To the design office,

We import home electronics and supply two retail chains, who reopen our price every year. For the next season they want an indoor Wi-Fi security camera in the shape of a small robot, with a clock in its face. It should turn and nod its head, and have arms and feet that children can pose. We plan 60,000 a year. It is a cheap product, and cost settles most arguments.

It will stand on shelves and bedside tables. With its arms down, and the head moving anywhere, it must stay inside a clear space 200 mm across and 240 mm high. For air freight, keep it under 450 g. The head should turn through at least 320 degrees, look up by at least 40, and make a half turn within 10 seconds. We need a picture of a dark room to 5 m, sound both ways, and a clock that keeps time when the plug is pulled. The owner must be able to stop the alarm on the robot itself, without a phone.

We pack a 5 V, 2 A adapter with a micro-USB lead (plug body up to 10.6 x 8.5 mm). Steady draw is 5 W at most. Recordings go on a microSD card, 15 x 11 x 1 mm, which the owner changes.

It will be handled roughly. It must survive 20 N sideways on the head while the other hand holds the body, a 20 N slap on the alarm control, and 1 N m from someone forcing the head round or up. An arm or foot that is pulled should come off below 50 N and click back on.

Our factory moulds plastics and assembles electronics. Its presses run one colour at a time, and the assemblers work with hand drivers. They have no plastic welding.

Regards,
Purchasing

# The design

**What the shelf and the hands ask**

The head is the heavy, moving part, and it gets the rough handling. I take three load cases: 20 N sideways on the head, 20 N down on the alarm key, and 1 N m about either axis. The clear space applies to the moving head, so I check it looking up as well as level.

**A whole head on one post**

The head is a rounded box, 101 mm wide, 88.5 high and 84 deep. It nods on a single post that enters through a slot underneath. A fork outside the head is the alternative. With 5 mm arms and 2 mm gaps it adds 14 mm of width, and it covers the sides where the speaker needs its grille.

The tilt axis lies 126.5 mm above the table and 20 mm behind the pan axis. Level, the robot is 189 mm high. Looking fully up, the front top edge rises to about 212 mm, and the rear top corners sweep a circle of about 164 mm.

Level, the underside clears the torso by only 4 mm; with the head fully raised, its rear edge clears by about 0.9. That keeps the neck short, but the head can't look down.

**A front-heavy head and a small motor**

Both axes use a 24BYJ48 geared stepper, a cheap drive with its 1:64 reduction built in. I rate it at 30 mN m, 40 at peak. At 250 half steps a second of 5.625/64 degrees it turns at 22 degrees a second.

I estimate the head at 198 g, with its centre of mass 28 mm ahead of the tilt axis: 0.198 x 9.81 x 28 = 54 mN m. The motor can't hold that. Moving the axis forward by 28 mm would cancel the level head's moment, but the 24 mm can would then reach 40 mm forward, through the main board, whose back is at 35.4.

So a torsion spring carries the weight. At 0.75 mN m a degree, wound 77 degrees, it gives 58 mN m against 54 when level. Halfway it gives 41 against 38, and looking up 24 against 16. The surplus of at most 8, plus some 7 of friction, leaves the motor 15 mN m to supply out of 30.

The pan axis is vertical, so it has only friction to overcome. Head and neck weigh about 2.2 N on a greased ledge of 24 mm mean radius: 2.2 x 0.25 x 24 = 13 mN m, against 30. The leads add a drag that must be measured.

**Keeping a push out of the gearbox**

The disc under the post lies on the torso's ledge. An acetal retainer below it runs 0.2 mm under that ledge and carries the motor's socket in its hub. The hub turns in a sleeve of the motor deck. A 20 N push at the head's widest point, 49 mm above the ledge's journal, puts at most about 50 N on that sleeve, which keeps most of it off the motor shaft.

The post is 7 x 10 mm and hollow for the leads. Sideways at its root it sees 20 x 46 = 920 N mm on a section modulus of 67 mm³, or 14 MPa. I estimate 25 MPa locally at the root radius. ABS leaves little there for a knock, so disc and post are one polycarbonate moulding.

A lug on the retainer meets a tooth in the torso, which leaves 355 degrees of pan. At 1 N m and 26 mm radius the tooth takes 38 N. The ends of the neck slot stop the tilt, also at about 26 mm from the axis. Between the stops each motor's slip clutch must give way; its torque has to be agreed with the supplier. There are no limit switches or encoders: each axis finds home on a stop and counts steps.

**Thirteen wires through a turning neck**

Eight harness wires and five motor wires must cross the pan joint. A slip ring with thirteen ways costs more than this product allows, and the motor shaft already occupies the axis. Instead the leads wind 530 degrees round the hub in a loose coil, inside a room closed by the deck's rim and the retainer's skirt. By estimate the coil breathes between 11 and 23 mm of radius, in a room of about 25. The leads then rise through the post, whose 4.1 x 7.1 mm channel passes finished plugs end first.

Supply, card and reset switch stay at the back of the torso, so the supply lead never turns with the head.

**A dark face from one-colour presses**

The clock must shine and the lamps must see through a face that looks black. Paint on the white shell would block both. Separate panels, 1.5 mm thick, lie on 0.1 mm tape in rebates 1.6 mm deep. Face and visor are dyed polycarbonate that passes red and infrared light, and the top panel is black ABS.

Four infrared lamps sit behind the visor. A foam ring, squeezed from 2 to 1.4 mm, keeps their light out of the lens, and a silicone sleeve shields the light sensor.

**Shells that open without spoiling the face**

At 60,000 a year the shells, frames and limbs are injection moulded, mostly in white ABS. Most shell walls are 1.3 to 1.8 mm thick, with 0.5 to 2 degrees of draft. Left and right head halves would show a seam down the chin and split the windows for lens and clock. I part the head 4 mm ahead of the tilt axis instead, and draw the shell toward the face. It needs slides for the two grilles and the key's pocket. The torso is a cup drawn upward, with slides for the shoulders and the ports.

**An alarm key that can be slapped**

The key clicks at 1.6 N. Its hub lands on a bridge in the shell after 0.35 mm, before the switch's 0.45 mm stroke is used up, so a slap goes into the shell. The key lies 35 mm ahead of the tilt axis, so even a normal press makes 1.6 x 35 = 56 mN m. A level head takes that on its stop. A raised head may give way, so the tilt finds home again after each press.

**Limbs that let go**

Arms and feet snap into the torso on pegs whose barbs slope at the back. O-rings give the arms their friction. The feet grip with split pegs.

**Bought parts**

The main ones are the steppers with leads cut to length, an M12 lens of 3.6 mm with its filter holder, speaker, microphone, antenna, plugs, O-rings and screws. Four FR4 boards, drawn so far without their circuits, carry the electronics, and the timekeeper has its own cell.

**Assembly and service**

1. Disc and retainer go into the torso, then the deck with motor and tied leads, then the floor with the port board.
2. The tilt frame hangs on the post; spring and motor follow.
3. The filled head shell is screwed to the frame, the leads are plugged in and the back closes the head.
4. Arms and feet snap in last.

Four screws open the head. The torso's four screws lie above the feet, which are pulled off first.

**Check against the brief**

- Clear space 200 x 240 mm: met, about 164 x 212 with the head moving and the arms down.
- Mass under 450 g: my estimate with populated boards is about 370 g, which passes; to be weighed.
- Turn 320 degrees: met, 355. Look up 40: met, 44 above level.
- Half turn in 10 s: calculated at 180/22 = 8.2 s; to be tested with the leads' drag.
- 20 N on the head, 20 N on the key, 1 N m on each axis: to be tested. The post is calculated only for a push at the head's widest point; one at the top has nearly twice the lever, so nearly 50 MPa at the root radius against polycarbonate's yield of about 60. With the head fully raised the lever is up to 2.5 times, so about 60 MPa, which leaves no margin. The post must be made thicker, and both cases worked out with their twist, before release.
- Limbs off below 50 N: estimated at 20 N for an arm and 30 N for a foot; to be tested.
- Steady 5 W: at night one motor, converters and lamps take 0.29 + 0.33 + 0.14 = 0.76 A, or 3.8 W, before sound and card. By day both motors may run together: 0.58 + 0.33 = 0.91 A, or 4.6 W. To be measured; above 5 W the motors must take turns by day too. Peaks through the neck reach about 7.8 W and the card's regulator can add 1.3, within the adapter's 10.
- Dark room to 5 m, and sound: to be tested.
- Clock without power, alarm stopped by hand, microSD: provided for; to be tested with populated boards.
- Micro-USB: met by size. A window of 11 x 8.6 mm with R2 corners would leave the largest plug body 0.05 mm a side in height, and pass it only if its own corners were rounded. So the window is 11.4 x 9.3 mm with R0.5 corners: 0.4 mm a side, which clears even a square-cornered body. To be tested with the packed lead.
- Cost: not costed; tools, parts and labour must be priced.

Weak spots still open: the camera can't look down, and a press on the key can disturb a raised head's aim. An arm raised level to the front stands in the turning head's way. The buyer must be asked about all three; a stop in the shoulder would cure the last. The leads' bending life in the neck is unproven, and needs a test over an agreed number of turns.

design.py (build123d, millimetres) builds the pieces and their assembly, and ends with product, the parts list, where each made piece names the folder of its shop programs. Its other words: bodies: what moves as one, the first standing still; joins: how the copies of a body hold; joints: a tree, each at 0 in the pose drawn; holds_by: the pair that keeps a setting, or hand, or load; stops: copies that meet at the end of a range; followers: pushed along until they touch; springs: their two ends; cables: drawn only; order: each copy with the way it comes from, and how far; show: about six seconds of the product at work; pushed: stays until it is moved on; yearly: how many are made in a year; spec: the ratings, loads, sizes and flows of such a product; drives: what moves each axis; tools: tool points with their payload. Part 1 of 2:

FILE: design.py
"""Robot-shaped Wi-Fi camera with a clock: a head that pans and nods, on a torso with poseable arms and feet."""

import math
from functools import cache

from build123d import *


def polar(radius, degrees):
    return radius * math.cos(math.radians(degrees)), radius * math.sin(math.radians(degrees))


PAN, NOD = 2, 1
LEFT_SWING, LEFT_SPREAD, RIGHT_SWING, RIGHT_SPREAD = -13, 9, -92, 5

# Shared by the mouldings
WALL, THIN_WALL, DRAFT, EDGE_R, ROOT_R, CORNER_R = 1.8, 1.5, 0.5, 3, 0.5, 0.9  # walls, and the radii at the roots of ribs and in inside corners
LAP, LIP, LAP_PLAY, REVEAL = 1.5, 0.8, 0.06, 0.25  # tongue at a seam, the lip over it, its play, and the line that shows there
PLAY, TAPE = 0.2, 0.1  # running clearance a side; adhesive under a panel
GATE_SINK, GATE_DEPTH = 0.6, 0.75  # a hidden sink in the neighbour takes a gate's vestige; a panel's gate is half as deep as the panel
SMALL, LARGE = 2.2, 2.9  # tapping screws
PILOT, CLEAR, BOSS = {SMALL: 1.7, LARGE: 2.3}, {SMALL: 2.4, LARGE: 3.2}, {SMALL: 4.4, LARGE: 5.8}
PC_RELIEF = 0.2  # a pilot in polycarbonate is wider by this much
SHORT, LONG = 6.5, 9.5  # screw lengths
WELL_D, WELL_WALL, WELL_FLOOR = 6.2, 1, 2  # hollow towers that take a screw's head
BOARD = 1.6

# Feet: X across, Y up, Z from the seam to the end
FOOT_W, FOOT_H, FOOT_HALF, FOOT_X, FOOT_Z = 37.5, 32, 37.5, 21.5, 16.75
FOOT_SLOTS, FOOT_SLOT_Z, FOOT_SLOT = (-7.8, -4.4), 31.7, (2, 4.8)
FOOT_WALL, FOOT_SCREW_Z, PAD_X, PAD_Z, PAD_D, PAD_H = 1.3, 22, 11.5, 30.2, 8, 1
PEG_D, PEG_SLIT, PEG_BARB, BARB_L, BARB_BACK, GRIP = 8, 4, 0.4, 2.6, 35, 0.3  # split snap pegs, whose fingers are sprung in their holes by GRIP

# Torso: on the pan axis, heights from the floor
TORSO_W, TORSO_D, TORSO_LOW, TORSO_TOP, TORSO_CORNER = 70, 64, 35, 96.5, 3.6
FLOOR_Z, FLOOR_PLAY, SLEEVE_LOW, SLEEVE_TOP = 35.2, 0.15, 32.8, 42.5
DISC_D, DISH_D, DISH_FLOOR_D, DISH_Z = 50, 15, 6.6, 94
JOURNAL_D, LEDGE_Z, HUB_TOP, HUB_D = 46, 92.9, 92.6, 8
RETAINER_TOP, RETAINER_T, RETAINER_SKIRT = 89.9, 1.6, 85.5
RIM_SCREWS = [polar(19.8, angle) for angle in (40, 140, 220, 320)]  # they hold the retainer where the ledge loads it
PAN_TRAVEL, KEY_X, KEY_D, RIB = 355, 18, 3.6, 1.4  # keys and ribs under the disc
STOP_LOW, STOP_FLANK = 87.6, [(25.5, 0.8), (27, 1.8)]  # the pan stop's tooth on the torso: radii and half angles
DECK_Z, DECK_D, DECK_RIM, DECK_CUP, TOWER_TOP = 74, 54, 13, 2, 83
# The leads pass the deck at the front, are tied there, and wind 530 degrees round the hub to the post. From stop to stop the outer coil
# breathes between 11 and 23 mm of radius, inside a room of 25.3
LEAD_ANGLE, LEAD_WRAP, HARNESS_R, PAN_LEAD_R, TIE_R, TIE_POST_D, TIE_Z = -80, 530, 11.6, 14.2, 18.6, 3, 68
DECK_BOSSES, TOWERS = [(-27, 14.5), (27, -14.5)], [(x, y) for x in (-27.5, 27.5) for y in (-24, 24)]
PAN_MOTOR_Z = 65.5
PORT_Y, PORT_Z, PORT_SIZE, PORT_HOLES = 18.9, 41.5, (42, 22), [(-18, 7.5), (18, -7.5)]
USB_X, CARD_X, RESET_X = 14.2, -6.5, 5  # along the rear edge of the port board
CARD_Z, CARD_SLOT, CARD_SOCKET_H, FINGER_DISH = PORT_Z + BOARD + 0.95, (11.6, 1.4), 1.7, (11.2, 7.6, 0.95)  # the dish: mouth, floor, depth

# Geared stepper 24BYJ48: origin on its face, shaft along +Z, can toward +Y
CAN_D, CAN_L, CAN_OFFSET, EAR_SPAN, EAR_W, EAR_T, EAR_HOLE = 24, 19, 6.5, 31, 7, 0.8, 4.2
SHAFT_D, SHAFT_L, FLATS, FLATS_L, COLLAR_D, COLLAR_H, LEAD_BOX = 5, 10, 3, 6, 8, 1.5, (14.2, 17, 16.3)
MOTOR_EARS = [(-EAR_SPAN / 2, CAN_OFFSET), (EAR_SPAN / 2, CAN_OFFSET)]
SOCKET_STEP, SOCKET_FLOOR = 5, 11  # from the motor's face: they clear a shaft of 10 +-0.5 with flats of 6 +-0.2

# Neck post on the disc
TILT_Y, TILT_Z, POST_W, POST_D, POST_Y, KNUCKLE_R, POST_ROOT_R = 20, 126.5, 7, 10, 17, 5.5, 1.2
PIVOT_D, PIVOT_END, SOCKET_D, TILT_MOTOR_X = 8, 7.5, 8.6, 16
CHANNEL, CHANNEL_WAIST = (4.1, 7.1), 112  # at its narrowest it passes a plug end first (2.7 x 4.5) beside both leads

# Balance spring round the tilt axis. It gives 0.75 mN m a degree: 58 against the level head's 54, 41 against 38 halfway, and 24 against 16 when it looks up.
# The surplus of 3 to 8 keeps the gears on one flank; with some 7 for pivots and leads, the motor has 15 mN m to give at most.
# Angles run from up toward the face
SPRING_WIRE, SPRING_R, SPRING_TURNS, SPRING_PITCH, SPRING_X, SPRING_WOUND = 1, 5.3, 6, 1.4, 4.4, 77
SPRING_START, SPRING_LEGS, SPRING_PEG_D = -125, (14.5, 17.5), 3
SPRING_PEG = tuple(a + b for a, b in zip(polar(SPRING_R + (SPRING_WIRE + SPRING_PEG_D + 0.06) / 2, SPRING_START), polar(12, SPRING_START - 90)))
SPRING_END = NOD + math.degrees(math.atan2(EAR_SPAN / 2, CAN_OFFSET) - math.acos((SPRING_R + (SPRING_WIRE + BOSS[LARGE] + 0.05) / 2) / math.hypot(EAR_SPAN / 2, CAN_OFFSET)))
SPRING_SWEEP = 360 * SPRING_TURNS + SPRING_END - SPRING_START

# Head: origin on the tilt axis, X to the robot's left, Y up, Z forward
FACE, SEAM, BACK, TOP, BOTTOM, HALF, WIDEST_Y = 61, 4, -23, 62.5, -26, 50.5, 16
TOP_CROWN, BOTTOM_CROWN, SIDE_CROWN, TOP_CORNER, BOTTOM_CORNER = 450, 700, 280, 18, 14
FRONT_DRAFT, BACK_DRAFT, BACK_R = 1, 2, 12.5
PANEL, PANEL_GAP, FACE_INSET, FACE_LOW = 1.5, 0.15, 6, -7
BAND_HALF, VISOR_LOW, VISOR_R, VISOR_BACK = 34.3, 32.5, 4, 57
REBATE = PANEL + TAPE
FACE_GATE, VISOR_GATE = (8, 1.3), (20, 6)  # the face's gate laps its back (width, lap); the visor's lies on its lower edge (place, width)
INNER_FACE = FACE - REBATE - WALL
LENS_Y, BEZEL_D, BEZEL_SHANK, BEZEL_END, LENS_FRONT = 28, 16, 14.6, 58.7, 57.3
SENSOR_Y, SENSOR_D = 46, 4.8
KEY_AT, KEY_SIZE, KEY_PROUD, KEY_RIM, KEY_DISH = (-5, 35), (13, 7), 0.5, 1, 0.8
PIP_AT, PIP_D, PIP_DEPTH = (9.3, 34.5), 1.6, 0.6  # a small dimple in the top panel, beside the key
CHIN_Y, CHIN_PITCH, CHIN_ROW, CHIN_ENDS, CHIN_FULL_ROWS, CHIN_PLAIN = -9, 2.9, 1.6, (42.1, 42.1, 42.1, 42.1, 41, 40, 38, 36, 32.5), 5, 18
DIMPLE_D, DIMPLE_DEPTH, MIC_AT = 1.3, 0.35, (-3 * CHIN_PITCH, CHIN_Y - 2 * CHIN_ROW)
GRILLE_Y, GRILLE_Z, GRILLE_ROW, GRILLE_PITCH, GRILLE_COUNT, GRILLE_SLOT = 14.2, 49.2, 2.3, 3.6, 13, (2.1, 1.3)
OPEN_ROWS, OPEN_COLUMNS, RIGHT_VENTS = range(3, 9), range(4, 9), [(3, 0), (4, -1), (4, 0), (5, 0)]
SLOT_X, SLOT_FRONT, SLOT_REAR_Y = (-7, 4.1), 8.55, -17.4  # the slot is wider on the right of the post; its ends stop the tilt
SLOT_FLARE, FLARE_END, FLARE_LEANS = 0.9, -14, (9, 3)  # toward the seam it widens, in the shell and in the back, so that the moulds shut on leaning faces

# Inside the head
MAIN_Z, MAIN_W, MAIN_LOW, MAIN_TOP, MAIN_HOLES = 37, 64, -16, 26.5, [(x, y) for x in (-28.5, 28.5) for y in (-6, 22.5)]
KEY_FLANGE, KEY_BRIM, KEY_GAP, KEY_ROOM, KEY_HUB_D, KEY_STEM_D, KEY_STEM = 1.3, 1.2, 0.22, 0.8, 4.2, 2.2, (0, 1.5)  # the room round the flange takes its gate's vestige
KEY_SEAT, KEY_TRAVEL, BRIDGE_HALF, BRIDGE_T = 3.7, 0.35, 4.9, 1.6  # the key's hub lands on a bridge in the shell, this far under the surface
SWITCH_X, SWITCH_TOP, SWITCH_PEGS, SWITCH_BACK, SWITCH_STROKE = -KEY_AT[0], 54.5, (-2.125, 2.125), 2.04, 0.45  # Alps SKRT land pattern: the pegs lie behind the plunger's tip
LAMP_Z, LAMP_SIZE, LAMP_Y, LAMPS_X = 54, (51, 14), -2, (-21, -16.5, 16.5, 21)
LAMP_HOLES, LAMP_WINDOW, LAMP_WINDOW_X = [(-8, LAMP_Y), (8, LAMP_Y)], (15.5, 13), sum(LAMPS_X[2:]) / 2  # each lamp has 50 degrees free all round; the lens sees 40
SENSOR_HOLE, SENSOR_FLANGE, SLEEVE = 7.2, (6.2, 1), (5, 7, 5)
CLOCK_Y, CLOCK_Z, CLOCK_SIZE, CLOCK_HOLES, DISPLAY_WINDOW = 6, 50.6, (66, 25), [(-29.5, 0), (29.5, 0)], (52, 20.6)
HOLDER_SCREWS, MIC_Z, MIC_D, MIC_H = [(-10, 0), (10, 0)], 58, 6, 2.7
SPEAKER_AT, SPEAKER_SIZE, SPEAKER_LEAN, GASKET_T = (-47, 1.5, 27.5), (30, 20, 4.2), 3, 1
FRAME_Z, FRAME_T, FRAME_HOLES = 37, 2, [(-22, -17), (22, -17), (-38, 15), (38, 15)]
FRAME_OUTLINE = [(17, -13), (17, -21), (26, -21), (41.5, 6), (41.5, 19), (34, 19), (34, 11)]
BOX_X, BOX_Y, BOX_END, WEB_END, WEB_R, CHEEK_T = (-3.45, 8.2), (-6, 8.4), -19.5, 15, 3, 2.6
GUSSET_H, GUSSET_TOE, GUSSET_Y = 10, 0.8, 9.5  # four gussets run from the corners of the frame's box to its screws
GUSSETS = [((-5.5, GUSSET_Y), (-39, GUSSET_Y + 0.2)), ((9.5, GUSSET_Y), (39, GUSSET_Y + 0.2)), ((-5.5, -6.8), (-20, -13)), ((9.5, -6.8), (20, -13))]
CLOSING_Z, CLOSING = 37, [(-39, 30), (39, 30), (-36, -14), (36, -14)]
ANTENNA_Z, ANTENNA_LEAN, ANTENNA_SIZE, ANTENNA_SOCKET = 30, 4.5, (40, 9, 0.3), (28.3, 12)  # on the shell's right wall, so that no lead holds the back

# Plugs of 1.25 pitch: ways, place on the board, turn
PLUG_PITCH, SOCKET_H, PLUG_H = 1.25, 4.2, 5.7
MAIN_SOCKETS = {"neck": (8, 9, -13, 0), "pan": (5, -4, -13, 0), "tilt": (5, -15, -13, 0), "clock": (4, 20.5, -13, 0), "microphone": (2, 28, -13, 0),
                "speaker": (2, 29, 3, 90), "lamps": (4, -29, 13, 90), "filter": (2, -29, 3, 90)}
LAMP_SOCKET, CLOCK_SOCKET, PORT_SOCKET = (4, -6.5, 4.4, 0), (4, 29, -7.8, 90), (8, 9, -3.2, 0)

# Arms: X outward, Y up the hanging arm, Z along the hinge pin
SHOULDER_X, SHOULDER_Z = 34.75, 87
SOCKET_WALLS, SOCKET_HALF = (28.75, 30.05, 31.75), 7  # behind each shoulder an inner wall stands off the thickened side
HUB_TOE, HUB_HALF_H, HUB_HALF_W, HUB_ROOF, HUB_NOSE, HUB_SLOT = 19.2, 7, 7.5, 3.5, 4, 4.2
HINGE_X, HINGE_Y, PIN_D, PIN_L, KNURL_D, KNURL_L = 11, -2, 2, 12, 2.2, 5  # pin
RING_CORD, RING_FLOOR = 1.5, 3.15  # an O-ring on each side of the link, squeezed by 25% against the cheek: some 50 mN m of friction
# The stub's blade is the bearing. Its fingers lie slack and only retain: 1.05 thick and 6.3 long, they bend 0.3 going in, a strain of 1.3%
STUB_D, STUB_PLAY, STUB_L, STUB_BLADE, FINGER_T, FINGER_W, STUB_BARB, STUB_BACK = 9, 0.08, 7.25, 3.6, 1.05, 4, 0.3, 50
SWING_RING, SWING_SEAT = 8.5, (11.3, 1.65)  # an O-ring round the stub, squeezed by 18% in a counterbore: some 35 mN m of friction
BALL_R, LINK_NECK, LINK_COLLAR, LINK_LUG, LUG_LEAN, SHELF = 5, (4, 7), (9, 13), 6.3, 20, (6.4, -5.1)
ARM_T, ARM_W, ARM_L, ARM_DROP, ARM_DOWELS = 16, 27, 40.5, 9, [(3, -10), (3, 10)]


def slope(degrees):
    return math.tan(math.radians(degrees))


def symmetric(half):
    """An outline from the corners of its half on +X."""
    with BuildSketch() as sketch:
        Polygon(*half, *[(-x, y) for x, y in reversed(half)], align=None)
    return sketch.sketch


def drafted(sketch, z0, z1, angle=DRAFT):
    """A sketch raised from z0 to z1; its sides lean in toward z1."""
    with BuildPart() as prism:
        extrude(Pos(0, 0, z0) * sketch, abs(z1 - z0), dir=(0, 0, z1 - z0))
        draft([f for f in prism.faces() if abs(f.normal_at().Z) < 0.5], Plane((0, 0, z0), z_dir=(0, 0, z1 - z0)), angle)
    return prism.part


def oblong(x0, x1, y0, y1, radius=0):
    with BuildSketch() as sketch:
        with Locations(((x0 + x1) / 2, (y0 + y1) / 2)):
            Rectangle(x1 - x0, y1 - y0)
        if radius:
            fillet(sketch.vertices(), radius)
    return sketch.sketch


def block(x0, x1, y0, y1, z0, z1):
    return Solid.make_box(x1 - x0, y1 - y0, z1 - z0).moved(Location((x0, y0, z0)))


def peg(at, d, z0, z1, angle=DRAFT):
    """A round boss or pin that is d across at its tip z1 and grows toward its root z0."""
    plane, length = Plane((*at, z0), z_dir=(0, 0, z1 - z0)), abs(z1 - z0)
    return Solid.make_cone(d / 2 + length * slope(angle), d / 2, length, plane) if angle else Solid.make_cylinder(d / 2, length, plane)


def bore(at, d, z0, z1):
    return peg(at, d, z0, z1, 0)


def boss(at, d, wall, tip):
    """A peg that stands on a wall with a rounded foot."""
    r, length = d / 2, abs(tip - wall)
    root = r + length * slope(DRAFT)
    with BuildPart() as stem:
        with BuildSketch(Plane.XZ) as section:
            Polygon((0, -0.1), (root + ROOT_R + 0.02, -0.1), (root + ROOT_R + 0.02, 0), (root, 0), (r, length), (0, length), align=None)
            fillet(section.vertices().sort_by_distance((root, 0, 0))[0], ROOT_R)
        revolve()
    return Plane((*at, wall), z_dir=(0, 0, tip - wall)) * stem.part


def rib(start, end, wall, tip):
    """A straight rib that stands on a wall with a rounded foot."""
    height, run = abs(tip - wall), Vector(end) - Vector(start)
    foot = RIB / 2 + ROOT_R + 0.02
    with BuildPart() as blade:
        with BuildSketch(Plane.YZ) as section:
            add(symmetric([(foot, -0.1), (foot, 0), (RIB / 2, 0), (RIB / 2 - height * slope(DRAFT), height)]))
            fillet([section.vertices().sort_by_distance((side * RIB / 2, 0, 0))[0] for side in (-1, 1)], ROOT_R)
        extrude(amount=run.length)
    return Plane((*start, wall), x_dir=run, z_dir=(0, 0, tip - wall)) * blade.part


def gusset(start, end, wall, tip):
    """A rib that falls from its full height at start to a low toe at end."""
    toe = wall + math.copysign(GUSSET_TOE, tip - wall)
    fall, across = Vector(*end, toe) - Vector(*start, tip), (Vector(end) - Vector(start)).cross(Vector(0, 0, tip - wall))
    with BuildPart() as blade:
        add(rib(start, end, wall, tip))
        split(bisect_by=Plane((*end, toe), z_dir=fall.cross(across)))
    return blade.part


def pilot(at, screw, mouth, floor, relief=0):
    """The cored hole for a tapping screw, with its lead-in."""
    d, lead = PILOT[screw] + relief, math.copysign(0.3, floor - mouth)
    tip = d + 0.1 - 2 * abs(floor - mouth) * slope(DRAFT)
    return peg(at, tip, mouth, floor).fuse(peg(at, d, mouth, mouth + lead, 45))


def tower(at, root, tip):
    return boss(at, WELL_D + 2 * WELL_WALL, root, tip)


def well(at, mouth, tip, screw=LARGE):
    """The room in a tower for screw and driver."""
    return peg(at, WELL_D, mouth, tip - math.copysign(WELL_FLOOR, tip - mouth)).fuse(bore(at, CLEAR[screw], mouth, tip))


def shaft_socket():
    """Room for the stepper's flatted shaft, from the motor's face along +Z."""
    with BuildPart() as socket:
        add([peg((0, 0), SHAFT_D + 0.06, 0, SOCKET_STEP), bore((0, 0), SHAFT_D + 0.06, SOCKET_STEP, SOCKET_FLOOR)])
        for side in (-1, 1):
            with Locations((0, side * (FLATS / 2 + 0.03 + 1), SOCKET_STEP)):
                Box(SHAFT_D + 1, 2, SHAFT_L, align=(Align.CENTER, Align.CENTER, Align.MIN), mode=Mode.SUBTRACT)
        add(peg((0, 0), SHAFT_D, COLLAR_H, COLLAR_H + 0.7, 40))
    return socket.part


def barbed_peg(d, length, barb):
    """A snap peg along +Z, with a barb at length and a lead-in beyond it. The barb's back slopes, so that a limb can be pulled off."""
    r, crest = (d + GRIP) / 2, length + barb / slope(BARB_BACK)
    with BuildPart() as stem:
        with BuildSketch(Plane.XZ):
            Polygon((0, 0), (r, 0), (r, length), (r + barb, crest), (r + barb, crest + 0.3), (d / 2 - 0.3, length + BARB_L), (0, length + BARB_L), align=None)
        revolve()
    return stem.part


# ---------------------------------------------------------------- head


def head_outline(inset):
    """The head's section at its seam: four crowns and four corners."""
    with BuildSketch() as outline:
        with Locations((0, TOP - TOP_CROWN)):
            Circle(TOP_CROWN - inset)
        for x, y, crown, turn in ((0, BOTTOM + BOTTOM_CROWN, BOTTOM_CROWN, 0), (HALF - SIDE_CROWN, WIDEST_Y, SIDE_CROWN, 180), (SIDE_CROWN - HALF, WIDEST_Y, SIDE_CROWN, 0)):
            with Locations(Location((x, y), turn)):
                Circle(crown - inset, mode=Mode.INTERSECT)
        fillet(outline.vertices().sort_by(Axis.Y)[-2:], TOP_CORNER - inset)
        fillet(outline.vertices().sort_by(Axis.Y)[:2], BOTTOM_CORNER - inset)
    return outline.sketch


@cache
def front_skin(inset=0, start=SEAM):
    """The head from its seam to its face, inset below the surface."""
    with BuildPart() as skin:
        add(drafted(head_outline(inset + (start - SEAM) * slope(FRONT_DRAFT)), start, FACE - inset, FRONT_DRAFT))
        if inset < EDGE_R - 0.5:
            fillet(skin.edges().group_by(Axis.Z)[-1], EDGE_R - inset)
    return skin.part


@cache
def back_skin(inset=0):
    with BuildPart() as skin:
        add(drafted(head_outline(inset), SEAM, BACK + inset, BACK_DRAFT))
        fillet(skin.edges().group_by(Axis.Z)[0], BACK_R - inset)
    return skin.part


def band(grow=0):
    """The strip over the crown in which the black panels lie; it narrows toward the seam."""
    return drafted(oblong(-BAND_HALF - grow, BAND_HALF + grow, VISOR_LOW + 15, TOP + 5), FACE + 1, SEAM - LAP)


def face_outline(gap=0):
    with BuildSketch() as outline:
        add(head_outline(FACE_INSET + gap))
        add(oblong(-HALF, HALF, BOTTOM, FACE_LOW + gap), mode=Mode.SUBTRACT)
    return outline.sketch


def visor_outline(grow=0):
    return oblong(-BAND_HALF - grow, BAND_HALF + grow, VISOR_LOW - grow, TOP + 10, VISOR_R + grow)


def on_crown(x, z):
    """A plane on the head's top, with Z upward and Y toward the back."""
    return Plane((x, TOP - TOP_CROWN + math.sqrt(TOP_CROWN ** 2 - x ** 2) - (z - SEAM) * slope(FRONT_DRAFT), z), x_dir=(1, 0, 0), z_dir=(0, 1, 0))


KEY_PLANE = on_crown(*KEY_AT)


def key_bridge(skim=0):
    """Runs back from the front wall under the key. Its two ribs pass close over the main board's edge, which props them under a slap."""
    under, board = KEY_PLANE.origin.Y - KEY_SEAT - BRIDGE_T - 0.2, LENS_Y + MAIN_TOP
    half = [(BRIDGE_HALF - 1.7 + skim, under + skim), (BRIDGE_HALF - 1.7 + skim, board + skim), (BRIDGE_HALF - skim, board + skim), (BRIDGE_HALF - skim, TOP - 3)]
    with BuildSketch() as section:
        add(symmetric(half))
        fillet(section.vertices().group_by(Axis.Y)[1], ROOT_R + skim)
    return Pos(KEY_AT[0], 0, 0) * drafted(section.sketch, INNER_FACE + 0.5, KEY_AT[1] - KEY_SIZE[1] / 2 - 4 + skim)


def key_pocket():
    """A window that keeps the key's flange, down to the bridge, and the guide for its stem."""
    with BuildPart() as pocket:
        with BuildSketch(KEY_PLANE):
            Ellipse(KEY_SIZE[0] / 2 + KEY_BRIM + KEY_ROOM, KEY_SIZE[1] / 2 + KEY_BRIM + KEY_ROOM)
        extrude(amount=-KEY_SEAT)
        add(KEY_PLANE * bore(KEY_STEM, KEY_STEM_D + 2 * PLAY + 0.1, -KEY_SEAT, -KEY_SEAT - BRIDGE_T - 0.2))
        add(KEY_PLANE * peg(KEY_STEM, KEY_STEM_D + 2 * PLAY, -KEY_SEAT, -KEY_SEAT - 0.35, 45))
    return pocket.part


@cache
def head_room(skim=0):
    """The hollow of the head shell, whose wall steps inward under the panels."""
    with BuildPart() as room:
        add(front_skin(WALL - skim, SEAM - 1))
        add(band(WALL - skim), mode=Mode.SUBTRACT)
        add(block(-HALF, HALF, FACE_LOW - WALL + skim, TOP, INNER_FACE + skim, FACE), mode=Mode.SUBTRACT)
        add(front_skin(WALL + REBATE - skim, SEAM - 1))
        front = [e for e in room.edges().filter_by_position(Axis.Z, INNER_FACE - 0.1, INNER_FACE + 0.1) if e.center().Y > FACE_LOW]
        steps = [e for e in room.edges() if e.length > 40 and abs(e.center().X) > BAND_HALF and e.center().Y > TOP - 5]
        fillet(front + steps, CORNER_R + skim)
        add(key_bridge(skim), mode=Mode.SUBTRACT)
    return room.part


def chin_dimples():
    spots = []
    for row, end in enumerate(CHIN_ENDS):
        plain = CHIN_PLAIN + (row - CHIN_FULL_ROWS) * CHIN_PITCH / 2 if row >= CHIN_FULL_ROWS else 0
        across = [(k + row % 2 / 2) * CHIN_PITCH for k in range(-20, 20)]
        spots += [(x, CHIN_Y - row * CHIN_ROW) for x in across if plain <= abs(x) <= end]
    return [peg(at, DIMPLE_D - 0.3, FACE + 0.1, FACE - DIMPLE_DEPTH, 25) for at in spots]


def grille_cuts():
    """Staggered dimples on both sides; those in the middle go through, and four more at the front of the right side."""
    with BuildPart() as cut:
        with BuildSketch(Plane.ZY):
            SlotOverall(*GRILLE_SLOT)
        extrude(amount=2 * WALL, both=True)
    cuts = []
    for row in range(GRILLE_COUNT):
        y, stagger = GRILLE_Y - row * GRILLE_ROW, (row + 1) % 2
        side_x = max(p.X for p, _ in front_skin().solid().find_intersection_points(Axis((0, y, GRILLE_Z), (1, 0, 0))))
        for side, vents in ((1, []), (-1, [column for r, column in RIGHT_VENTS if r == row])):
            for column in sorted({*range(GRILLE_COUNT - stagger), *vents}):
                z, through = GRILLE_Z - (column + stagger / 2) * GRILLE_PITCH, column in vents or (row in OPEN_ROWS and column in OPEN_COLUMNS)
                x = side_x + (GRILLE_Z - z) * slope(FRONT_DRAFT) + (0 if through else 2 * WALL - DIMPLE_DEPTH)
                cuts.append(Pos(side * x, y, z) * cut.part)
    return cuts


def head_bosses():
    """Place, screw and end of each boss on the front wall."""
    return ([((x, y + LENS_Y), SMALL, MAIN_Z) for x, y in MAIN_HOLES] + [((x, y + SENSOR_Y), SMALL, LAMP_Z) for x, y in LAMP_HOLES]
            + [((x, y + CLOCK_Y), SMALL, CLOCK_Z) for x, y in CLOCK_HOLES] + [(at, LARGE, FRAME_Z) for at in FRAME_HOLES] + [(at, LARGE, CLOSING_Z) for at in CLOSING])


def head_step():
    """The step in the shell's rim for the back's tongue."""
    with BuildPart() as step:
        add(drafted(head_outline(LIP - 0.02), SEAM - 1, SEAM + LAP + 0.3, FRONT_DRAFT))
        add(band(0.5), mode=Mode.SUBTRACT)
    return step.part


def microphone_seat():
    """A pocket with a shoulder, and the air in front of the capsule."""
    return bore(MIC_AT, MIC_D + 0.1, MIC_Z - MIC_H, MIC_Z).fuse(bore(MIC_AT, MIC_D - 0.6, MIC_Z, FACE - WALL + 0.4))


def gate_sink():
    """In the shell's rebate, behind the face's gate."""
    half = FACE_GATE[0] / 2 + 1
    return drafted(oblong(-half, half, FACE_LOW + 0.05, CLOCK_Y), FACE - PANEL, FACE - REBATE - GATE_SINK, 1)


def slot_mouth():
    return oblong(SLOT_X[0] - SLOT_FLARE, SLOT_X[1] + SLOT_FLARE, BOTTOM - 2, BOTTOM + 5)


def neck_slot():
    """Open toward the seam."""
    return drafted(slot_mouth(), SEAM - 1, SLOT_FRONT, FLARE_LEANS[0])


@cache
def make_head_shell():
    with BuildPart() as rebate:
        add(front_skin(-1, SEAM - 1))
        add(front_skin(REBATE, SEAM - 1), mode=Mode.SUBTRACT)
        with BuildPart(mode=Mode.INTERSECT):
            add(band())
            extrude(Pos(0, 0, INNER_FACE) * face_outline(), 5, dir=(0, 0, 1))
    with BuildPart() as speaker_ribs:
        x, y, z = SPEAKER_AT
        for side in (-1, 1):
            rail = y + side * (SPEAKER_SIZE[1] / 2 + 1.1)
            add(drafted(oblong(-HALF, x + SPEAKER_SIZE[2], rail - 0.85, rail + 0.85), FACE - 1, z - SPEAKER_SIZE[0] / 4))
        add(drafted(oblong(-HALF, x + SPEAKER_SIZE[2], y - 0.65, y + 0.65), FACE - 1, z + SPEAKER_SIZE[0] / 2 + 0.1))
        add(front_skin(WALL - 0.1), mode=Mode.INTERSECT)
    with BuildPart() as shell:
        add(front_skin())
        add(head_room(), mode=Mode.SUBTRACT)
        add(speaker_ribs.part)
        fillet([e for e in shell.edges(Select.NEW) if e.geom_type == GeomType.BSPLINE and e.length > 30], ROOT_R - 0.1)
        add(rebate.part, mode=Mode.SUBTRACT)
        add([head_step(), neck_slot(), key_pocket(), gate_sink()], mode=Mode.SUBTRACT)
        for at, screw, end in head_bosses():
            root = INNER_FACE if at[1] > FACE_LOW else FACE - WALL
            add(boss(at, BOSS[screw], root, end))
            add(pilot(at, screw, end, FACE - PANEL if end == LAMP_Z else min(INNER_FACE + 1, end + 9 * PILOT[screw])), mode=Mode.SUBTRACT)
        add(boss(MIC_AT, MIC_D + 2.4, FACE - WALL, MIC_Z - MIC_H))  # the microphone's seat, and five dimples that go through
        add(microphone_seat(), mode=Mode.SUBTRACT)
        add([bore((MIC_AT[0] + i * CHIN_PITCH / 2, MIC_AT[1] + j * CHIN_ROW), DIMPLE_D - 0.4, FACE - WALL, FACE) for i, j in ((0, 0), (1, 1), (1, -1), (-1, 1), (-1, -1))], mode=Mode.SUBTRACT)
        with BuildSketch(Plane.XY.offset(INNER_FACE)):  # windows behind the dark panels
            with Locations((0, CLOCK_Y)):
                RectangleRounded(*DISPLAY_WINDOW, 1)
            with Locations((0, LENS_Y)):
                Circle(BEZEL_SHANK / 2 + TAPE)
            with Locations((0, SENSOR_Y)):
                Circle(SENSOR_HOLE / 2)
            with Locations([(side * LAMP_WINDOW_X, SENSOR_Y + LAMP_Y) for side in (-1, 1)]):
                RectangleRounded(*LAMP_WINDOW, 4.5)
        extrude(amount=WALL + 1, mode=Mode.SUBTRACT)
        add(chin_dimples() + grille_cuts(), mode=Mode.SUBTRACT)
    return shell.part


def back_slot():
    return drafted(oblong(*SLOT_X, BOTTOM - 2, SLOT_REAR_Y - 0.25), SEAM + LAP + 1, BACK - 1)


def back_flare():
    return drafted(slot_mouth(), SEAM + LAP + 1, FLARE_END, FLARE_LEANS[1])


@cache
def make_head_back():
    with BuildPart() as lines:  # two fine lines carry the top panel's edges on over the back
        add(back_skin(-1))
        add(back_skin(REVEAL), mode=Mode.SUBTRACT)
        x = BAND_HALF - (FACE - SEAM) * slope(DRAFT)
        with BuildPart(mode=Mode.INTERSECT):
            add([block(side * x - 0.2, side * x + 0.2, LENS_Y + 20, TOP + 2, BACK - 2, SEAM) for side in (-1, 1)])
    with BuildPart() as tongue:
        add(drafted(head_outline(LIP - 0.02 + LAP_PLAY), SEAM - 1, SEAM + LAP, FRONT_DRAFT))
        extrude(Pos(0, 0, SEAM - 1) * head_outline(WALL), LAP + 1, dir=(0, 0, 1), mode=Mode.SUBTRACT)
        add(band(1), mode=Mode.SUBTRACT)
    with BuildPart() as sink:  # under the rim's lip, for the gates of top panel and shell
        add(drafted(head_outline(PANEL - GATE_DEPTH), SEAM, SEAM - REVEAL - GATE_SINK, BACK_DRAFT))
        add(block(5 - BAND_HALF, BAND_HALF - 5, TOP - 5, TOP, BACK, SEAM), mode=Mode.INTERSECT)
    with BuildPart() as towers:
        add([peg(at, WELL_D + 2 * WELL_WALL, BACK, CLOSING_Z) for at in CLOSING])
        with BuildPart(mode=Mode.INTERSECT):
            add(back_skin(WALL / 2))
            add(block(-HALF, HALF, BOTTOM, TOP, SEAM - 5, CLOSING_Z))
    with BuildPart() as back:
        add(back_skin())
        add(back_skin(WALL), mode=Mode.SUBTRACT)
        add(block(-HALF - 1, HALF + 1, BOTTOM - 1, TOP + 1, SEAM - REVEAL, SEAM + 1), mode=Mode.SUBTRACT)
        add([tongue.part, towers.part])
        add([well(at, BACK - 1, CLOSING_Z) for at in CLOSING] + [back_slot(), back_flare(), lines.part, sink.part], mode=Mode.SUBTRACT)
    return back.part


def visor_sink():
    """In the back of the face, along the seam under the visor's gate."""
    x, half = VISOR_GATE[0], VISOR_GATE[1] / 2 + 1
    return drafted(oblong(x - half, x + half, VISOR_LOW - PANEL_GAP - GATE_SINK, VISOR_LOW + 1), FACE - PANEL - 0.1, FACE - PANEL + GATE_DEPTH + 0.05, 10)


def make_face_panel():
    with BuildPart() as face:
        with BuildSketch(Plane.XY.offset(FACE - PANEL)):
            add(face_outline(PANEL_GAP))
            add(visor_outline(PANEL_GAP), mode=Mode.SUBTRACT)
            with Locations((0, LENS_Y)):
                Circle(BEZEL_SHANK / 2 + TAPE, mode=Mode.SUBTRACT)
        extrude(amount=PANEL)
        add(visor_sink(), mode=Mode.SUBTRACT)
    return face.part


def make_visor():
    with BuildPart() as visor:
        add(front_skin())
        add(front_skin(PANEL), mode=Mode.SUBTRACT)
        extrude(Pos(0, 0, VISOR_BACK) * visor_outline(-PANEL_GAP), 6, dir=(0, 0, 1), mode=Mode.INTERSECT)
        add([bore((0, LENS_Y), BEZEL_SHANK + 2 * TAPE, VISOR_BACK, FACE), bore((0, SENSOR_Y), SENSOR_D + 0.1, VISOR_BACK, FACE)], mode=Mode.SUBTRACT)
    return visor.part


def make_top_panel():
    with BuildPart() as panel:
        add(front_skin())
        add(front_skin(PANEL), mode=Mode.SUBTRACT)
        add(band(-PANEL_GAP), mode=Mode.INTERSECT)
        add(block(-HALF, HALF, 0, TOP + 1, VISOR_BACK - PANEL_GAP, FACE + 1), mode=Mode.SUBTRACT)
        with BuildSketch(KEY_PLANE):
            Ellipse(KEY_SIZE[0] / 2 + PLAY, KEY_SIZE[1] / 2 + PLAY)
        extrude(amount=3, both=True, mode=Mode.SUBTRACT)
        add(on_crown(*PIP_AT) * peg((0, 0), PIP_D - 2 * PIP_DEPTH * slope(20), 0.1, -PIP_DEPTH, 20), mode=Mode.SUBTRACT)
    return panel.part


def make_top_key():
    """A polished oval with a raised rim round a dish for the fingertip. Z up from the top panel's surface."""
    a, b, under, stem_end = KEY_SIZE[0] / 2, KEY_SIZE[1] / 2, -PANEL - KEY_GAP, SWITCH_TOP - KEY_PLANE.origin.Y
    dish_r = ((b - KEY_RIM) ** 2 + KEY_DISH ** 2) / (2 * KEY_DISH)
    with BuildPart() as key:
        with BuildSketch(Plane.XY.offset(under)):
            Ellipse(a, b)
        extrude(amount=KEY_PROUD - under)
        fillet(key.edges().group_by(Axis.Z)[-1], 0.4)
        with BuildSketch(Plane.XY.offset(KEY_PROUD - KEY_DISH + dish_r)):
            Ellipse(dish_r * (a - KEY_RIM) / (b - KEY_RIM), dish_r)
            split(bisect_by=Plane.XZ)
        revolve(axis=Axis((0, 0, KEY_PROUD - KEY_DISH + dish_r), (1, 0, 0)), mode=Mode.SUBTRACT)
        with BuildSketch(Plane.XY.offset(under)):  # flange, hub and stem
            Ellipse(a + KEY_BRIM, b + KEY_BRIM)
        extrude(amount=-KEY_FLANGE)
        with BuildSketch(Plane.XY.offset(under - KEY_FLANGE)):
            Ellipse(a - 1.3, b - 1.6)
        extrude(amount=KEY_FLANGE - 0.2, mode=Mode.SUBTRACT)
        add(peg(KEY_STEM, KEY_HUB_D, under - 0.1, KEY_TRAVEL - KEY_SEAT))
        add(peg(KEY_STEM, KEY_STEM_D, KEY_TRAVEL - KEY_SEAT, stem_end))
        chamfer(key.edges().group_by(Axis.Z)[0], 0.3)
    return key.part


def make_bezel():
    """Z forward from the face."""
    r, shank, end = BEZEL_D / 2, BEZEL_SHANK / 2, BEZEL_END - FACE
    with BuildPart() as bezel:
        with BuildSketch(Plane.XZ) as section:
            Polygon((4.2, end), (shank - 0.3, end), (shank, end + 0.3), (shank, 0), (r, 0), (r - 0.05, 1.1), (6.5, 1.1), (6.2, -0.4), (4.2, end + 0.7), align=None)
            fillet(section.vertices().group_by(Axis.Y)[-1], 0.6)
        revolve()
    return bezel.part


def make_sensor_window():
    """Z forward from the visor's back."""
    with BuildPart() as window:
        add(peg((0, 0), SENSOR_D - 0.02, 0, PANEL - 0.2))
        fillet(window.edges().group_by(Axis.Z)[-1], 0.4)
        add(bore((0, 0), SENSOR_FLANGE[0], -SENSOR_FLANGE[1], 0))  # flange
    return window.part


SEAL_D, SEAL_BORE, SEAL_T = 14, 7.6, 2  # the bezel squeezes it by 30%


def make_light_seal():
    with BuildPart() as seal:
        with BuildSketch():
            Circle(SEAL_D / 2)
            Circle(SEAL_BORE / 2, mode=Mode.SUBTRACT)
        extrude(amount=SEAL_T)
    return seal.part


GASKET_R, GASKET_WEB = 5, 3


def make_speaker_gasket():
    with BuildPart() as gasket:
        with BuildSketch():
            RectangleRounded(*SPEAKER_SIZE[:2], GASKET_R)
            offset(amount=-GASKET_WEB, mode=Mode.SUBTRACT)
        extrude(amount=GASKET_T)
    return gasket.part


TILT_MOTOR = Plane((TILT_MOTOR_X, 0, 0), x_dir=(0, 0, 1), z_dir=(-1, 0, 0)).location
ALONG_X = Plane.YZ.location  # Z along the tilt axis


def frame_pocket(skim=0):
    """The room between the frame's cheeks, which widens toward the back."""
    with BuildPart() as pocket:
        add(drafted(oblong(BOX_X[0] - skim, BOX_X[1] + skim, BOX_Y[0] - skim, BOX_Y[1] + skim), FRAME_Z - FRAME_T, BOX_END - 1, -DRAFT))
        fillet(pocket.edges() - pocket.edges().group_by(Axis.Z)[0], ROOT_R + 0.1)
    return pocket.part


def frame_fork():
    """The gap between the cheeks behind the webs, which end in round corners."""
    with BuildPart() as fork:
        add(drafted(oblong(BOX_X[0] - 0.2, BOX_X[1] + 0.2, -20, 20), WEB_END, BOX_END - 1, -DRAFT))
        fillet(fork.edges().group_by(Axis.Z)[-1].filter_by(Axis.Y), WEB_R)
    return fork.part


def make_tilt_frame():
    """Carries the tilt motor on one cheek and the bearing for the post's pivot in the other."""
    under = FRAME_Z - FRAME_T
    with BuildPart() as frame:
        add(drafted(oblong(BOX_X[0] - CHEEK_T - 1, BOX_X[1] + CHEEK_T, BOX_Y[0] - 2, BOX_Y[1] + 2.4), under, BOX_END))
        add(frame_pocket(), mode=Mode.SUBTRACT)
        add(frame_fork(), mode=Mode.SUBTRACT)
        add(block(-10, 0, -20, 20, BOX_END - 1, -PIVOT_D), mode=Mode.SUBTRACT)
        with BuildSketch(Plane.XY.offset(under)) as plate:
            Polygon(*FRAME_OUTLINE, *[(-x, y) for x, y in reversed(FRAME_OUTLINE)], align=None)
            fillet(plate.vertices(), 2)
            with Locations(FRAME_HOLES):
                Circle(CLEAR[LARGE] / 2, mode=Mode.SUBTRACT)
            with Locations((-22.5, 0)):  # way for the clock's lead
                RectangleRounded(19, 13, 3, mode=Mode.SUBTRACT)
        extrude(amount=FRAME_T)
        fillet([e for e in frame.edges().filter_by_position(Axis.Z, under - 0.01, under + 0.01) if abs(e.center().X) < 12 and abs(e.center().Y) < 9 and e.length > 15], ROOT_R)
        add([gusset(*ends, under, under - GUSSET_H) for ends in GUSSETS])
        add(ALONG_X * bore((0, 0), PIVOT_D + 2 * PLAY, -PIVOT_END, 0), mode=Mode.SUBTRACT)
        for at in MOTOR_EARS:
            add(TILT_MOTOR * peg(at, BOSS[LARGE], TILT_MOTOR_X - BOX_X[1] - 1, 0))
            add(TILT_MOTOR * pilot(at, LARGE, 0, TILT_MOTOR_X - BOX_X[1]), mode=Mode.SUBTRACT)
        with BuildSketch(Plane.YZ.offset(BOX_X[1] - 1)):  # the post's socket comes in from below, the spring from the side
            with Locations((-10, 0)):
                SlotCenterToCenter(20, 2 * SPRING_R + SPRING_WIRE + 1)
        extrude(amount=CHEEK_T + 2, mode=Mode.SUBTRACT)
    return frame.part


def spring_path():
    """Z along the tilt axis: a leg on the post's peg, the coil, and a leg under the motor's front boss."""
    with BuildLine() as path:
        coil = Helix(SPRING_PITCH, SPRING_PITCH * SPRING_SWEEP / 360, SPRING_R, mode=Mode.PRIVATE).moved(Pos(0, 0, SPRING_X) * Rot(0, 0, SPRING_START))
        Line(coil @ 0 + Vector(polar(SPRING_LEGS[0], SPRING_START - 90)), coil @ 0)
        add(coil)
        Line(coil @ 1, coil @ 1 + Vector(polar(SPRING_LEGS[1], SPRING_END + 90)))
    return path.wire()


def make_balance_spring():
    path = spring_path()
    with BuildPart() as spring:
        with BuildSketch(Plane(path @ 0, z_dir=path % 0)):
            Circle(SPRING_WIRE / 2)
        sweep(path=path, is_frenet=True)
    return spring.part


# ---------------------------------------------------------------- torso and neck


def torso_section(inset):
    return oblong(inset - TORSO_W / 2, TORSO_W / 2 - inset, inset - TORSO_D / 2, TORSO_D / 2 - inset, TORSO_CORNER - inset)


@cache
def torso_room(skim=0):
    with BuildPart() as room:
        add(drafted(torso_section(WALL - skim), TORSO_LOW, TORSO_TOP - WALL + skim))
        fillet(room.edges().group_by(Axis.Z)[-1], EDGE_R - WALL)
        catch, inner, outer = SOCKET_WALLS
        low, half = SHOULDER_Z - SOCKET_HALF, SOCKET_HALF + 1.3 - skim
        for turn in (0, 180):  # shoulder sockets
            add(Rot(0, 0, turn) * drafted(oblong(catch - 0.08 + skim, TORSO_W, -half, half), TORSO_TOP, low + skim), mode=Mode.SUBTRACT)
            add(Rot(0, 0, turn) * drafted(oblong(inner - skim, outer + skim, -SOCKET_HALF - skim, SOCKET_HALF + skim), low - 1, TORSO_TOP - WALL - 0.8 + skim))
        for x in (CARD_X - 4.6, CARD_X + 4.6):  # two ribs end on the card socket's roof, so that no card can pass over it
            add(drafted(oblong(x - 1 + skim, x + 1 - skim, TORSO_D / 2 - 4 + skim, TORSO_D / 2), TORSO_TOP, PORT_Z + BOARD + CARD_SOCKET_H + 0.15 + skim), mode=Mode.SUBTRACT)
    return room.part


def shoulder_seat():
    """Along Z: the bore through both walls, and the counterbore for the O-ring with its lead-in."""
    face, (d, depth), at = SHOULDER_X - PLAY, SWING_SEAT, (0, SHOULDER_Z)
    with BuildPart() as seat:
        add([bore(at, STUB_D, SOCKET_WALLS[0] - 0.5, face), bore(at, d, face - depth, face + 1)])
        add([peg(at, d - 0.1, face + 0.3, face - 0.35, 45), peg(at, STUB_D - 0.1, face - depth, face - depth - 0.35, 45)])
    return seat.part


def port_windows():
    """Micro-USB B plug (overmould 10.6 x 8.5 at most), microSD card (11 x 1) and reset pin."""
    top = PORT_Z + BOARD
    with BuildPart() as windows:
        with BuildSketch(Plane.XZ.offset(-TORSO_D / 2 - 1)):
            with Locations((USB_X, top + 1.3)):
                RectangleRounded(11.4, 9.3, 0.5)  # 0.4 a side, and clear of a square-cornered body
            with Locations((CARD_X, CARD_Z)):
                RectangleRounded(*CARD_SLOT, 0.3)
                Circle(FINGER_DISH[1] / 2)
            with Locations((RESET_X, top + 0.8)):
                Circle(0.8)
        extrude(amount=WALL + 2)
        mouth, floor, depth = FINGER_DISH  # a fingertip sinks 2 mm into it, and so latches or frees the card
        add(Solid.make_cone(mouth / 2, floor / 2 - 0.1, depth + 0.05, Plane((CARD_X, TORSO_D / 2, CARD_Z), z_dir=(0, -1, 0))))
    return windows.part


def make_torso():
    ceiling = TORSO_TOP - WALL
    with BuildPart() as torso:
        add(drafted(torso_section(0), TORSO_LOW, TORSO_TOP))
        fillet(torso.edges().group_by(Axis.Z)[0] + torso.edges().group_by(Axis.Z)[-1], EDGE_R)
        add(torso_room(), mode=Mode.SUBTRACT)
        add(peg((0, 0), DISC_D + 2 * WALL, ceiling + 0.2, LEDGE_Z))  # greased ledge and journal for the disc
        add([bore((0, 0), DISC_D + 0.5, ceiling, TORSO_TOP), bore((0, 0), JOURNAL_D + 2 * PLAY, LEDGE_Z, TORSO_TOP),
             peg((0, 0), JOURNAL_D, ceiling, ceiling - 0.6, 45)], mode=Mode.SUBTRACT)
        tooth = [polar(r, 90 - half) for r, half in STOP_FLANK] + [(1.2, DISC_D / 2 + 3), (1.2, TORSO_D / 2 - 1.5)]
        add(drafted(symmetric(tooth), ceiling + 0.2, STOP_LOW))  # pan stop
        for places, end in ((DECK_BOSSES, DECK_Z), (TOWERS, TOWER_TOP)):
            add([boss(at, BOSS[LARGE], ceiling, end) for at in places])
            add([pilot(at, LARGE, end, ceiling + 0.3) for at in places], mode=Mode.SUBTRACT)
        add([Rot(0, 0, turn) * ALONG_X * shoulder_seat() for turn in (0, 180)], mode=Mode.SUBTRACT)
        add(port_windows(), mode=Mode.SUBTRACT)
    return torso.part


def make_torso_floor():
    """Closes the torso from below and carries the feet and the port board."""
    top, ankles = FLOOR_Z + WALL, [(-FOOT_X, 0), (FOOT_X, 0)]
    with BuildPart() as floor:
        x, y = TORSO_W / 2 - WALL - FLOOR_PLAY, TORSO_D / 2 - WALL - FLOOR_PLAY
        with BuildSketch(Plane.XY.offset(FLOOR_Z)):  # its rear edge stands back, for the gate's vestige
            add(oblong(-x, x, -y, y + FLOOR_PLAY - GATE_SINK, TORSO_CORNER - WALL - FLOOR_PLAY))
        extrude(amount=WALL)
        add([tower(at, top, TOWER_TOP) for at in TOWERS])
        add([boss(at, PEG_D + 3.2, top, SLEEVE_TOP) for at in ankles] + [boss(at, PEG_D + 4, FLOOR_Z, SLEEVE_LOW) for at in ankles])
        add([boss((x, y + PORT_Y), BOSS[SMALL], top, PORT_Z) for x, y in PORT_HOLES])
        add([boss((-x, y + PORT_Y), 2, top, PORT_Z) for x, y in PORT_HOLES])
        add([pilot((x, y + PORT_Y), SMALL, PORT_Z, FLOOR_Z + 0.8) for x, y in PORT_HOLES], mode=Mode.SUBTRACT)
        add([well(at, FLOOR_Z, TOWER_TOP) for at in TOWERS], mode=Mode.SUBTRACT)
        for at in ankles:  # a straight land grips the peg; below it the bore opens with its draft
            add([bore(at, PEG_D, SLEEVE_LOW, SLEEVE_TOP), peg(at, PEG_D, SLEEVE_LOW, SLEEVE_TOP - 2.5, 0.7), peg(at, PEG_D, SLEEVE_LOW, SLEEVE_LOW + 0.6, 45)], mode=Mode.SUBTRACT)
    return floor.part

def make_pan_disc():
    """The disc with the hollow neck post; the post's knuckle takes the tilt motor's shaft on one side and is a pivot on the other."""
    under = TORSO_TOP - WALL
    with BuildSketch() as side:  # the post seen along the tilt axis
        add(oblong(POST_Y - POST_D / 2, POST_Y + POST_D / 2, under, TILT_Z + KNUCKLE_R + 0.5))
        fillet(side.vertices().group_by(Axis.Y)[-1], 1.2)
        with Locations((TILT_Y, TILT_Z)):
            Circle(KNUCKLE_R)
    with BuildPart() as post:
        add([ALONG_X * drafted(side.sketch, 0, way * POST_W / 2, 1) for way in (-1, 1)])
        add(block(-POST_W, POST_W, 0, DISC_D, 0, under + 0.5), mode=Mode.SUBTRACT)
    with BuildPart() as disc:
        add(bore((0, 0), DISC_D, under, TORSO_TOP))
        fillet(disc.edges().group_by(Axis.Z)[-1], 0.5)
        add(peg((0, 0), JOURNAL_D - 0.16, under, RETAINER_TOP, 1))  # skirt
        add(peg((0, 0), JOURNAL_D - 2.9, RETAINER_TOP, under, 1), mode=Mode.SUBTRACT)
        chamfer(disc.edges().group_by(Axis.Z)[0].sort_by(SortBy.RADIUS)[-1], 0.3)
        inner, outer, _ = disc.edges().filter_by_position(Axis.Z, under - 0.01, under + 0.01).sort_by(SortBy.RADIUS)
        fillet(inner, CORNER_R)
        fillet(outer, ROOT_R)
        add(Solid.make_cone(DISH_FLOOR_D / 2 + 1.2, DISH_D / 2 + 0.6, under - HUB_TOP, Plane.XY.offset(HUB_TOP)))
        add(Solid.make_cone(DISH_FLOOR_D / 2, DISH_D / 2, TORSO_TOP - DISH_Z, Plane.XY.offset(DISH_Z)), mode=Mode.SUBTRACT)
        add(bore((0, 0), CLEAR[LARGE], HUB_TOP, TORSO_TOP), mode=Mode.SUBTRACT)
        with BuildPart():  # ribs carry the post's walls to the skirt and the dish
            x, y = (CHANNEL[0] + RIB) / 2 + 0.1, POST_Y - (CHANNEL[1] + RIB) / 2 - 0.1
            add([rib(*ends, under, RETAINER_TOP) for ends in (((x, 3), (x, DISC_D / 2)), ((-x, 3), (-x, DISC_D / 2)), ((-DISC_D / 2, y), (DISC_D / 2, y)))])
            add(bore((0, 0), JOURNAL_D - 1, RETAINER_TOP, under), mode=Mode.INTERSECT)
            add(peg((0, 0), DISH_D - 4, RETAINER_TOP, under), mode=Mode.SUBTRACT)
        add([boss((x, 0), KEY_D - 0.1, under, RETAINER_TOP - RETAINER_T) for x in (-KEY_X, KEY_X)])  # keys and bosses
        add([boss(at, BOSS[SMALL], under, RETAINER_TOP) for at in RIM_SCREWS])
        add([pilot(at, SMALL, RETAINER_TOP, TORSO_TOP - 1.1, PC_RELIEF) for at in RIM_SCREWS], mode=Mode.SUBTRACT)
        add(post.part)
        fillet([e for e in disc.edges().filter_by_position(Axis.Z, TORSO_TOP - 0.01, TORSO_TOP + 0.01) if e.geom_type == GeomType.LINE], POST_ROOT_R)
        knuckle = (TILT_Y, TILT_Z)
        add([ALONG_X * peg(knuckle, SOCKET_D, 0, TILT_MOTOR_X - COLLAR_H - PLAY), ALONG_X * peg(knuckle, PIVOT_D - 0.05, 0, -PIVOT_END)])
        add(Pos(0, *knuckle) * Rot(90, 0, 0) * ALONG_X * peg(SPRING_PEG, SPRING_PEG_D, POST_W / 2 - 0.5, BOX_X[1] - 0.7))
        chamfer([e for e in disc.edges().filter_by(GeomType.CIRCLE) if abs(e.arc_center.X + PIVOT_END) < 0.01], 0.5)
        add(ALONG_X * peg(knuckle, PIVOT_D - 3.4, -PIVOT_END, -0.3), mode=Mode.SUBTRACT)
        add(Pos(0, *knuckle) * Rot(90, 0, 0) * TILT_MOTOR * shaft_socket(), mode=Mode.SUBTRACT)
        add(wire_channel(), mode=Mode.SUBTRACT)
    return disc.part


def wire_channel():
    """Its lower and its upper half, each opening from the waist."""
    w, d = CHANNEL[0] / 2, CHANNEL[1] / 2
    return [drafted(oblong(-w, w, POST_Y - d, POST_Y + d, 0.6), CHANNEL_WAIST, end, -DRAFT) for end in (RETAINER_TOP - 0.5, TILT_Z + KNUCKLE_R + 1)]


PAN_MOTOR = Pos(0, 0, PAN_MOTOR_Z) * Rot(0, 0, 90)


def make_retainer():
    """Its rim holds the disc down, its hub takes the pan motor's shaft, and its skirt keeps the leads from the stop lug outside."""
    under, rim, hub_end = RETAINER_TOP - RETAINER_T, LEDGE_Z - PLAY, PAN_MOTOR_Z + COLLAR_H + PLAY
    flank = [polar(r, 270 + (360 - PAN_TRAVEL) / 2 - half) for r, half in reversed(STOP_FLANK)]  # the two teeth fill the turn's missing degrees
    lug = symmetric(flank + [(1, 0.2 - DISC_D / 2), (1, 1 - DISC_D / 2)])
    with BuildPart() as retainer:
        add([peg((0, 0), DISC_D - 0.1, under, rim), peg((0, 0), DISC_D - 0.1, under, RETAINER_SKIRT)])
        add([peg((0, 0), JOURNAL_D + 2 * PLAY, rim, RETAINER_TOP, 1), peg((0, 0), JOURNAL_D + 1, RETAINER_SKIRT, under)], mode=Mode.SUBTRACT)
        fillet(retainer.edges().group_by(Axis.Z)[0], 0.6)
        add([drafted(lug, under, rim), drafted(lug, under, STOP_LOW)])
        with BuildSketch(Plane.XY.offset(under)):
            with Locations((-KEY_X, 0), (KEY_X, 0)):
                Circle(KEY_D / 2 + 0.03)
            with Locations(RIM_SCREWS):
                Circle(CLEAR[SMALL] / 2)
            add(oblong(-6, 8, POST_Y - 5, POST_Y + 4, 2.5))
        extrude(amount=RETAINER_T, mode=Mode.SUBTRACT)
        add([boss((0, 0), HUB_D, under, hub_end), boss((0, 0), HUB_D, RETAINER_TOP, HUB_TOP)])
        chamfer(retainer.edges().group_by(Axis.Z)[0], 0.3)
        add(PAN_MOTOR * shaft_socket(), mode=Mode.SUBTRACT)
        add(pilot((0, 0), LARGE, HUB_TOP, PAN_MOTOR_Z + SOCKET_FLOOR + THIN_WALL), mode=Mode.SUBTRACT)
    return retainer.part


def hub_bearing():
    """The greased lower journal of the neck, which takes side loads off the motor's shaft."""
    return peg((0, 0), HUB_D + PLAY, DECK_Z, PAN_MOTOR_Z + COLLAR_H).fuse(peg((0, 0), HUB_D + PLAY, DECK_Z, DECK_Z - 0.6, 45))


def make_motor_deck():
    """Floor of the room in which the leads wind. One sleeve centres the motor's collar and the retainer's hub; two cups locate it on the torso's bosses."""
    under, mouth, cup_d = DECK_Z - WALL, PAN_MOTOR_Z + PLAY, BOSS[LARGE] + 2.5
    with BuildPart() as deck:
        with BuildSketch(Plane.XY.offset(under)):
            Circle(DECK_D / 2 - 0.5)
            for x, y in DECK_BOSSES:
                SlotCenterPoint((x * 0.9, y * 0.9), (x, y), cup_d + 0.3)
            with Locations(DECK_BOSSES):
                Circle(CLEAR[LARGE] / 2, mode=Mode.SUBTRACT)
            add(oblong(-2, 11, -16, -8.5, 3), mode=Mode.SUBTRACT)
        extrude(amount=WALL)
        with BuildPart():
            add([peg((0, 0), DECK_D - 0.3, under, DECK_Z + DECK_RIM, 1), *[peg(at, cup_d, DECK_Z, DECK_Z + DECK_CUP) for at in DECK_BOSSES]])
            add(peg((0, 0), DECK_D - 3, DECK_Z + DECK_RIM, under, 1), mode=Mode.SUBTRACT)
        fillet(deck.edges().filter_by(GeomType.CIRCLE).filter_by_position(Axis.Z, DECK_Z - 0.01, DECK_Z + 0.01).sort_by(SortBy.LENGTH)[-1], CORNER_R)
        for at in DECK_BOSSES:
            add([peg(at, BOSS[LARGE] + 0.1, DECK_Z + DECK_CUP, DECK_Z), peg(at, BOSS[LARGE], DECK_Z + DECK_CUP, DECK_Z + DECK_CUP - 0.5, 45)], mode=Mode.SUBTRACT)
        add(boss((0, 0), HUB_D + 2 * WALL, under, mouth))
        add([hub_bearing(), bore((0, 0), COLLAR_D + 0.06, mouth, under), peg((0, 0), COLLAR_D, mouth, mouth + 0.35, 45)], mode=Mode.SUBTRACT)
        for at in MOTOR_EARS:
            add(PAN_MOTOR * boss(at, BOSS[LARGE], under - PAN_MOTOR_Z, 0))
            add(PAN_MOTOR * pilot(at, LARGE, 0, SHORT + 0.6), mode=Mode.SUBTRACT)
        add(boss(polar(TIE_R, LEAD_ANGLE), TIE_POST_D, under, TIE_Z - 1.5))
    return deck.part


# ---------------------------------------------------------------- feet and arms


def cup_section(w, h, inset):
    return oblong(inset - w / 2, w / 2 - inset, inset - h / 2, h / 2 - inset, EDGE_R + 0.4 - inset)


def cup(w, h, depth, inset=0):
    """Half of a rounded block, from its seam at Z = 0."""
    with BuildPart() as half:
        add(drafted(cup_section(w, h, inset), 0, depth - inset))
        fillet(half.edges().group_by(Axis.Z)[-1], EDGE_R - inset)
    return half.part


def foot_cup():
    """Each cup carries one finger of the peg on which the foot swivels."""
    root = FOOT_H / 2 - 0.5
    with BuildPart() as finger:
        add(Plane((0, root, 0), z_dir=(0, 1, 0)) * barbed_peg(PEG_D, SLEEVE_TOP + 0.05 - FOOT_Z - root, PEG_BARB))
        add(drafted(oblong(-3.2, 3.2, 0, FOOT_H + 10), PEG_SLIT / 2, PEG_D, 1), mode=Mode.INTERSECT)
    with BuildPart() as half:
        add(cup(FOOT_W, FOOT_H, FOOT_HALF))
        add(cup(FOOT_W, FOOT_H, FOOT_HALF, FOOT_WALL), mode=Mode.SUBTRACT)
        add(finger.part)
    return half.part


def make_left_toe():
    with BuildPart() as half:
        add(foot_cup())
        add(peg((0, 0), BOSS[SMALL], FOOT_HALF - 1, FOOT_SCREW_Z))
        add(pilot((0, 0), SMALL, FOOT_SCREW_Z, FOOT_HALF - 1.2), mode=Mode.SUBTRACT)
        with Locations([(x, FOOT_H / 2, FOOT_SLOT_Z) for x in FOOT_SLOTS]):
            Box(FOOT_SLOT[0], 5, FOOT_SLOT[1], mode=Mode.SUBTRACT)
    return half.part


def make_right_toe():
    with BuildPart() as half:
        add(mirror(make_left_toe(), Plane.YZ, mode=Mode.PRIVATE))
    return half.part


def make_heel():
    with BuildPart() as heel:
        add(foot_cup())
        with BuildPart(mode=Mode.SUBTRACT):  # the cups butt behind the seam's line, so the fingers can't close
            add(block(-FOOT_W, FOOT_W, -FOOT_H, FOOT_H, -1, REVEAL))
            extrude(cup_section(FOOT_W, FOOT_H, 0.5), 1, dir=(0, 0, 1), mode=Mode.SUBTRACT)
        for turn, half in ((0, FOOT_W / 2), (90, FOOT_H / 2), (180, FOOT_W / 2), (270, FOOT_H / 2)):  # ribs whose ends reach into the toe
            inner = half - FOOT_WALL
            add((Rot(0, 0, turn) * drafted(oblong(inner - 1.8, inner + 0.35, -0.85, 0.85), FOOT_HALF - 1, REVEAL)) & cup(FOOT_W, FOOT_H, FOOT_HALF, FOOT_WALL / 2))
            add(Rot(0, 0, turn) * block(inner - 1.4, inner - LAP_PLAY, -0.5, 0.5, -LAP, REVEAL))
        add(tower((0, 0), FOOT_HALF - FOOT_WALL, -FOOT_SCREW_Z))
        add(well((0, 0), FOOT_HALF, -FOOT_SCREW_Z, SMALL), mode=Mode.SUBTRACT)
    return heel.part
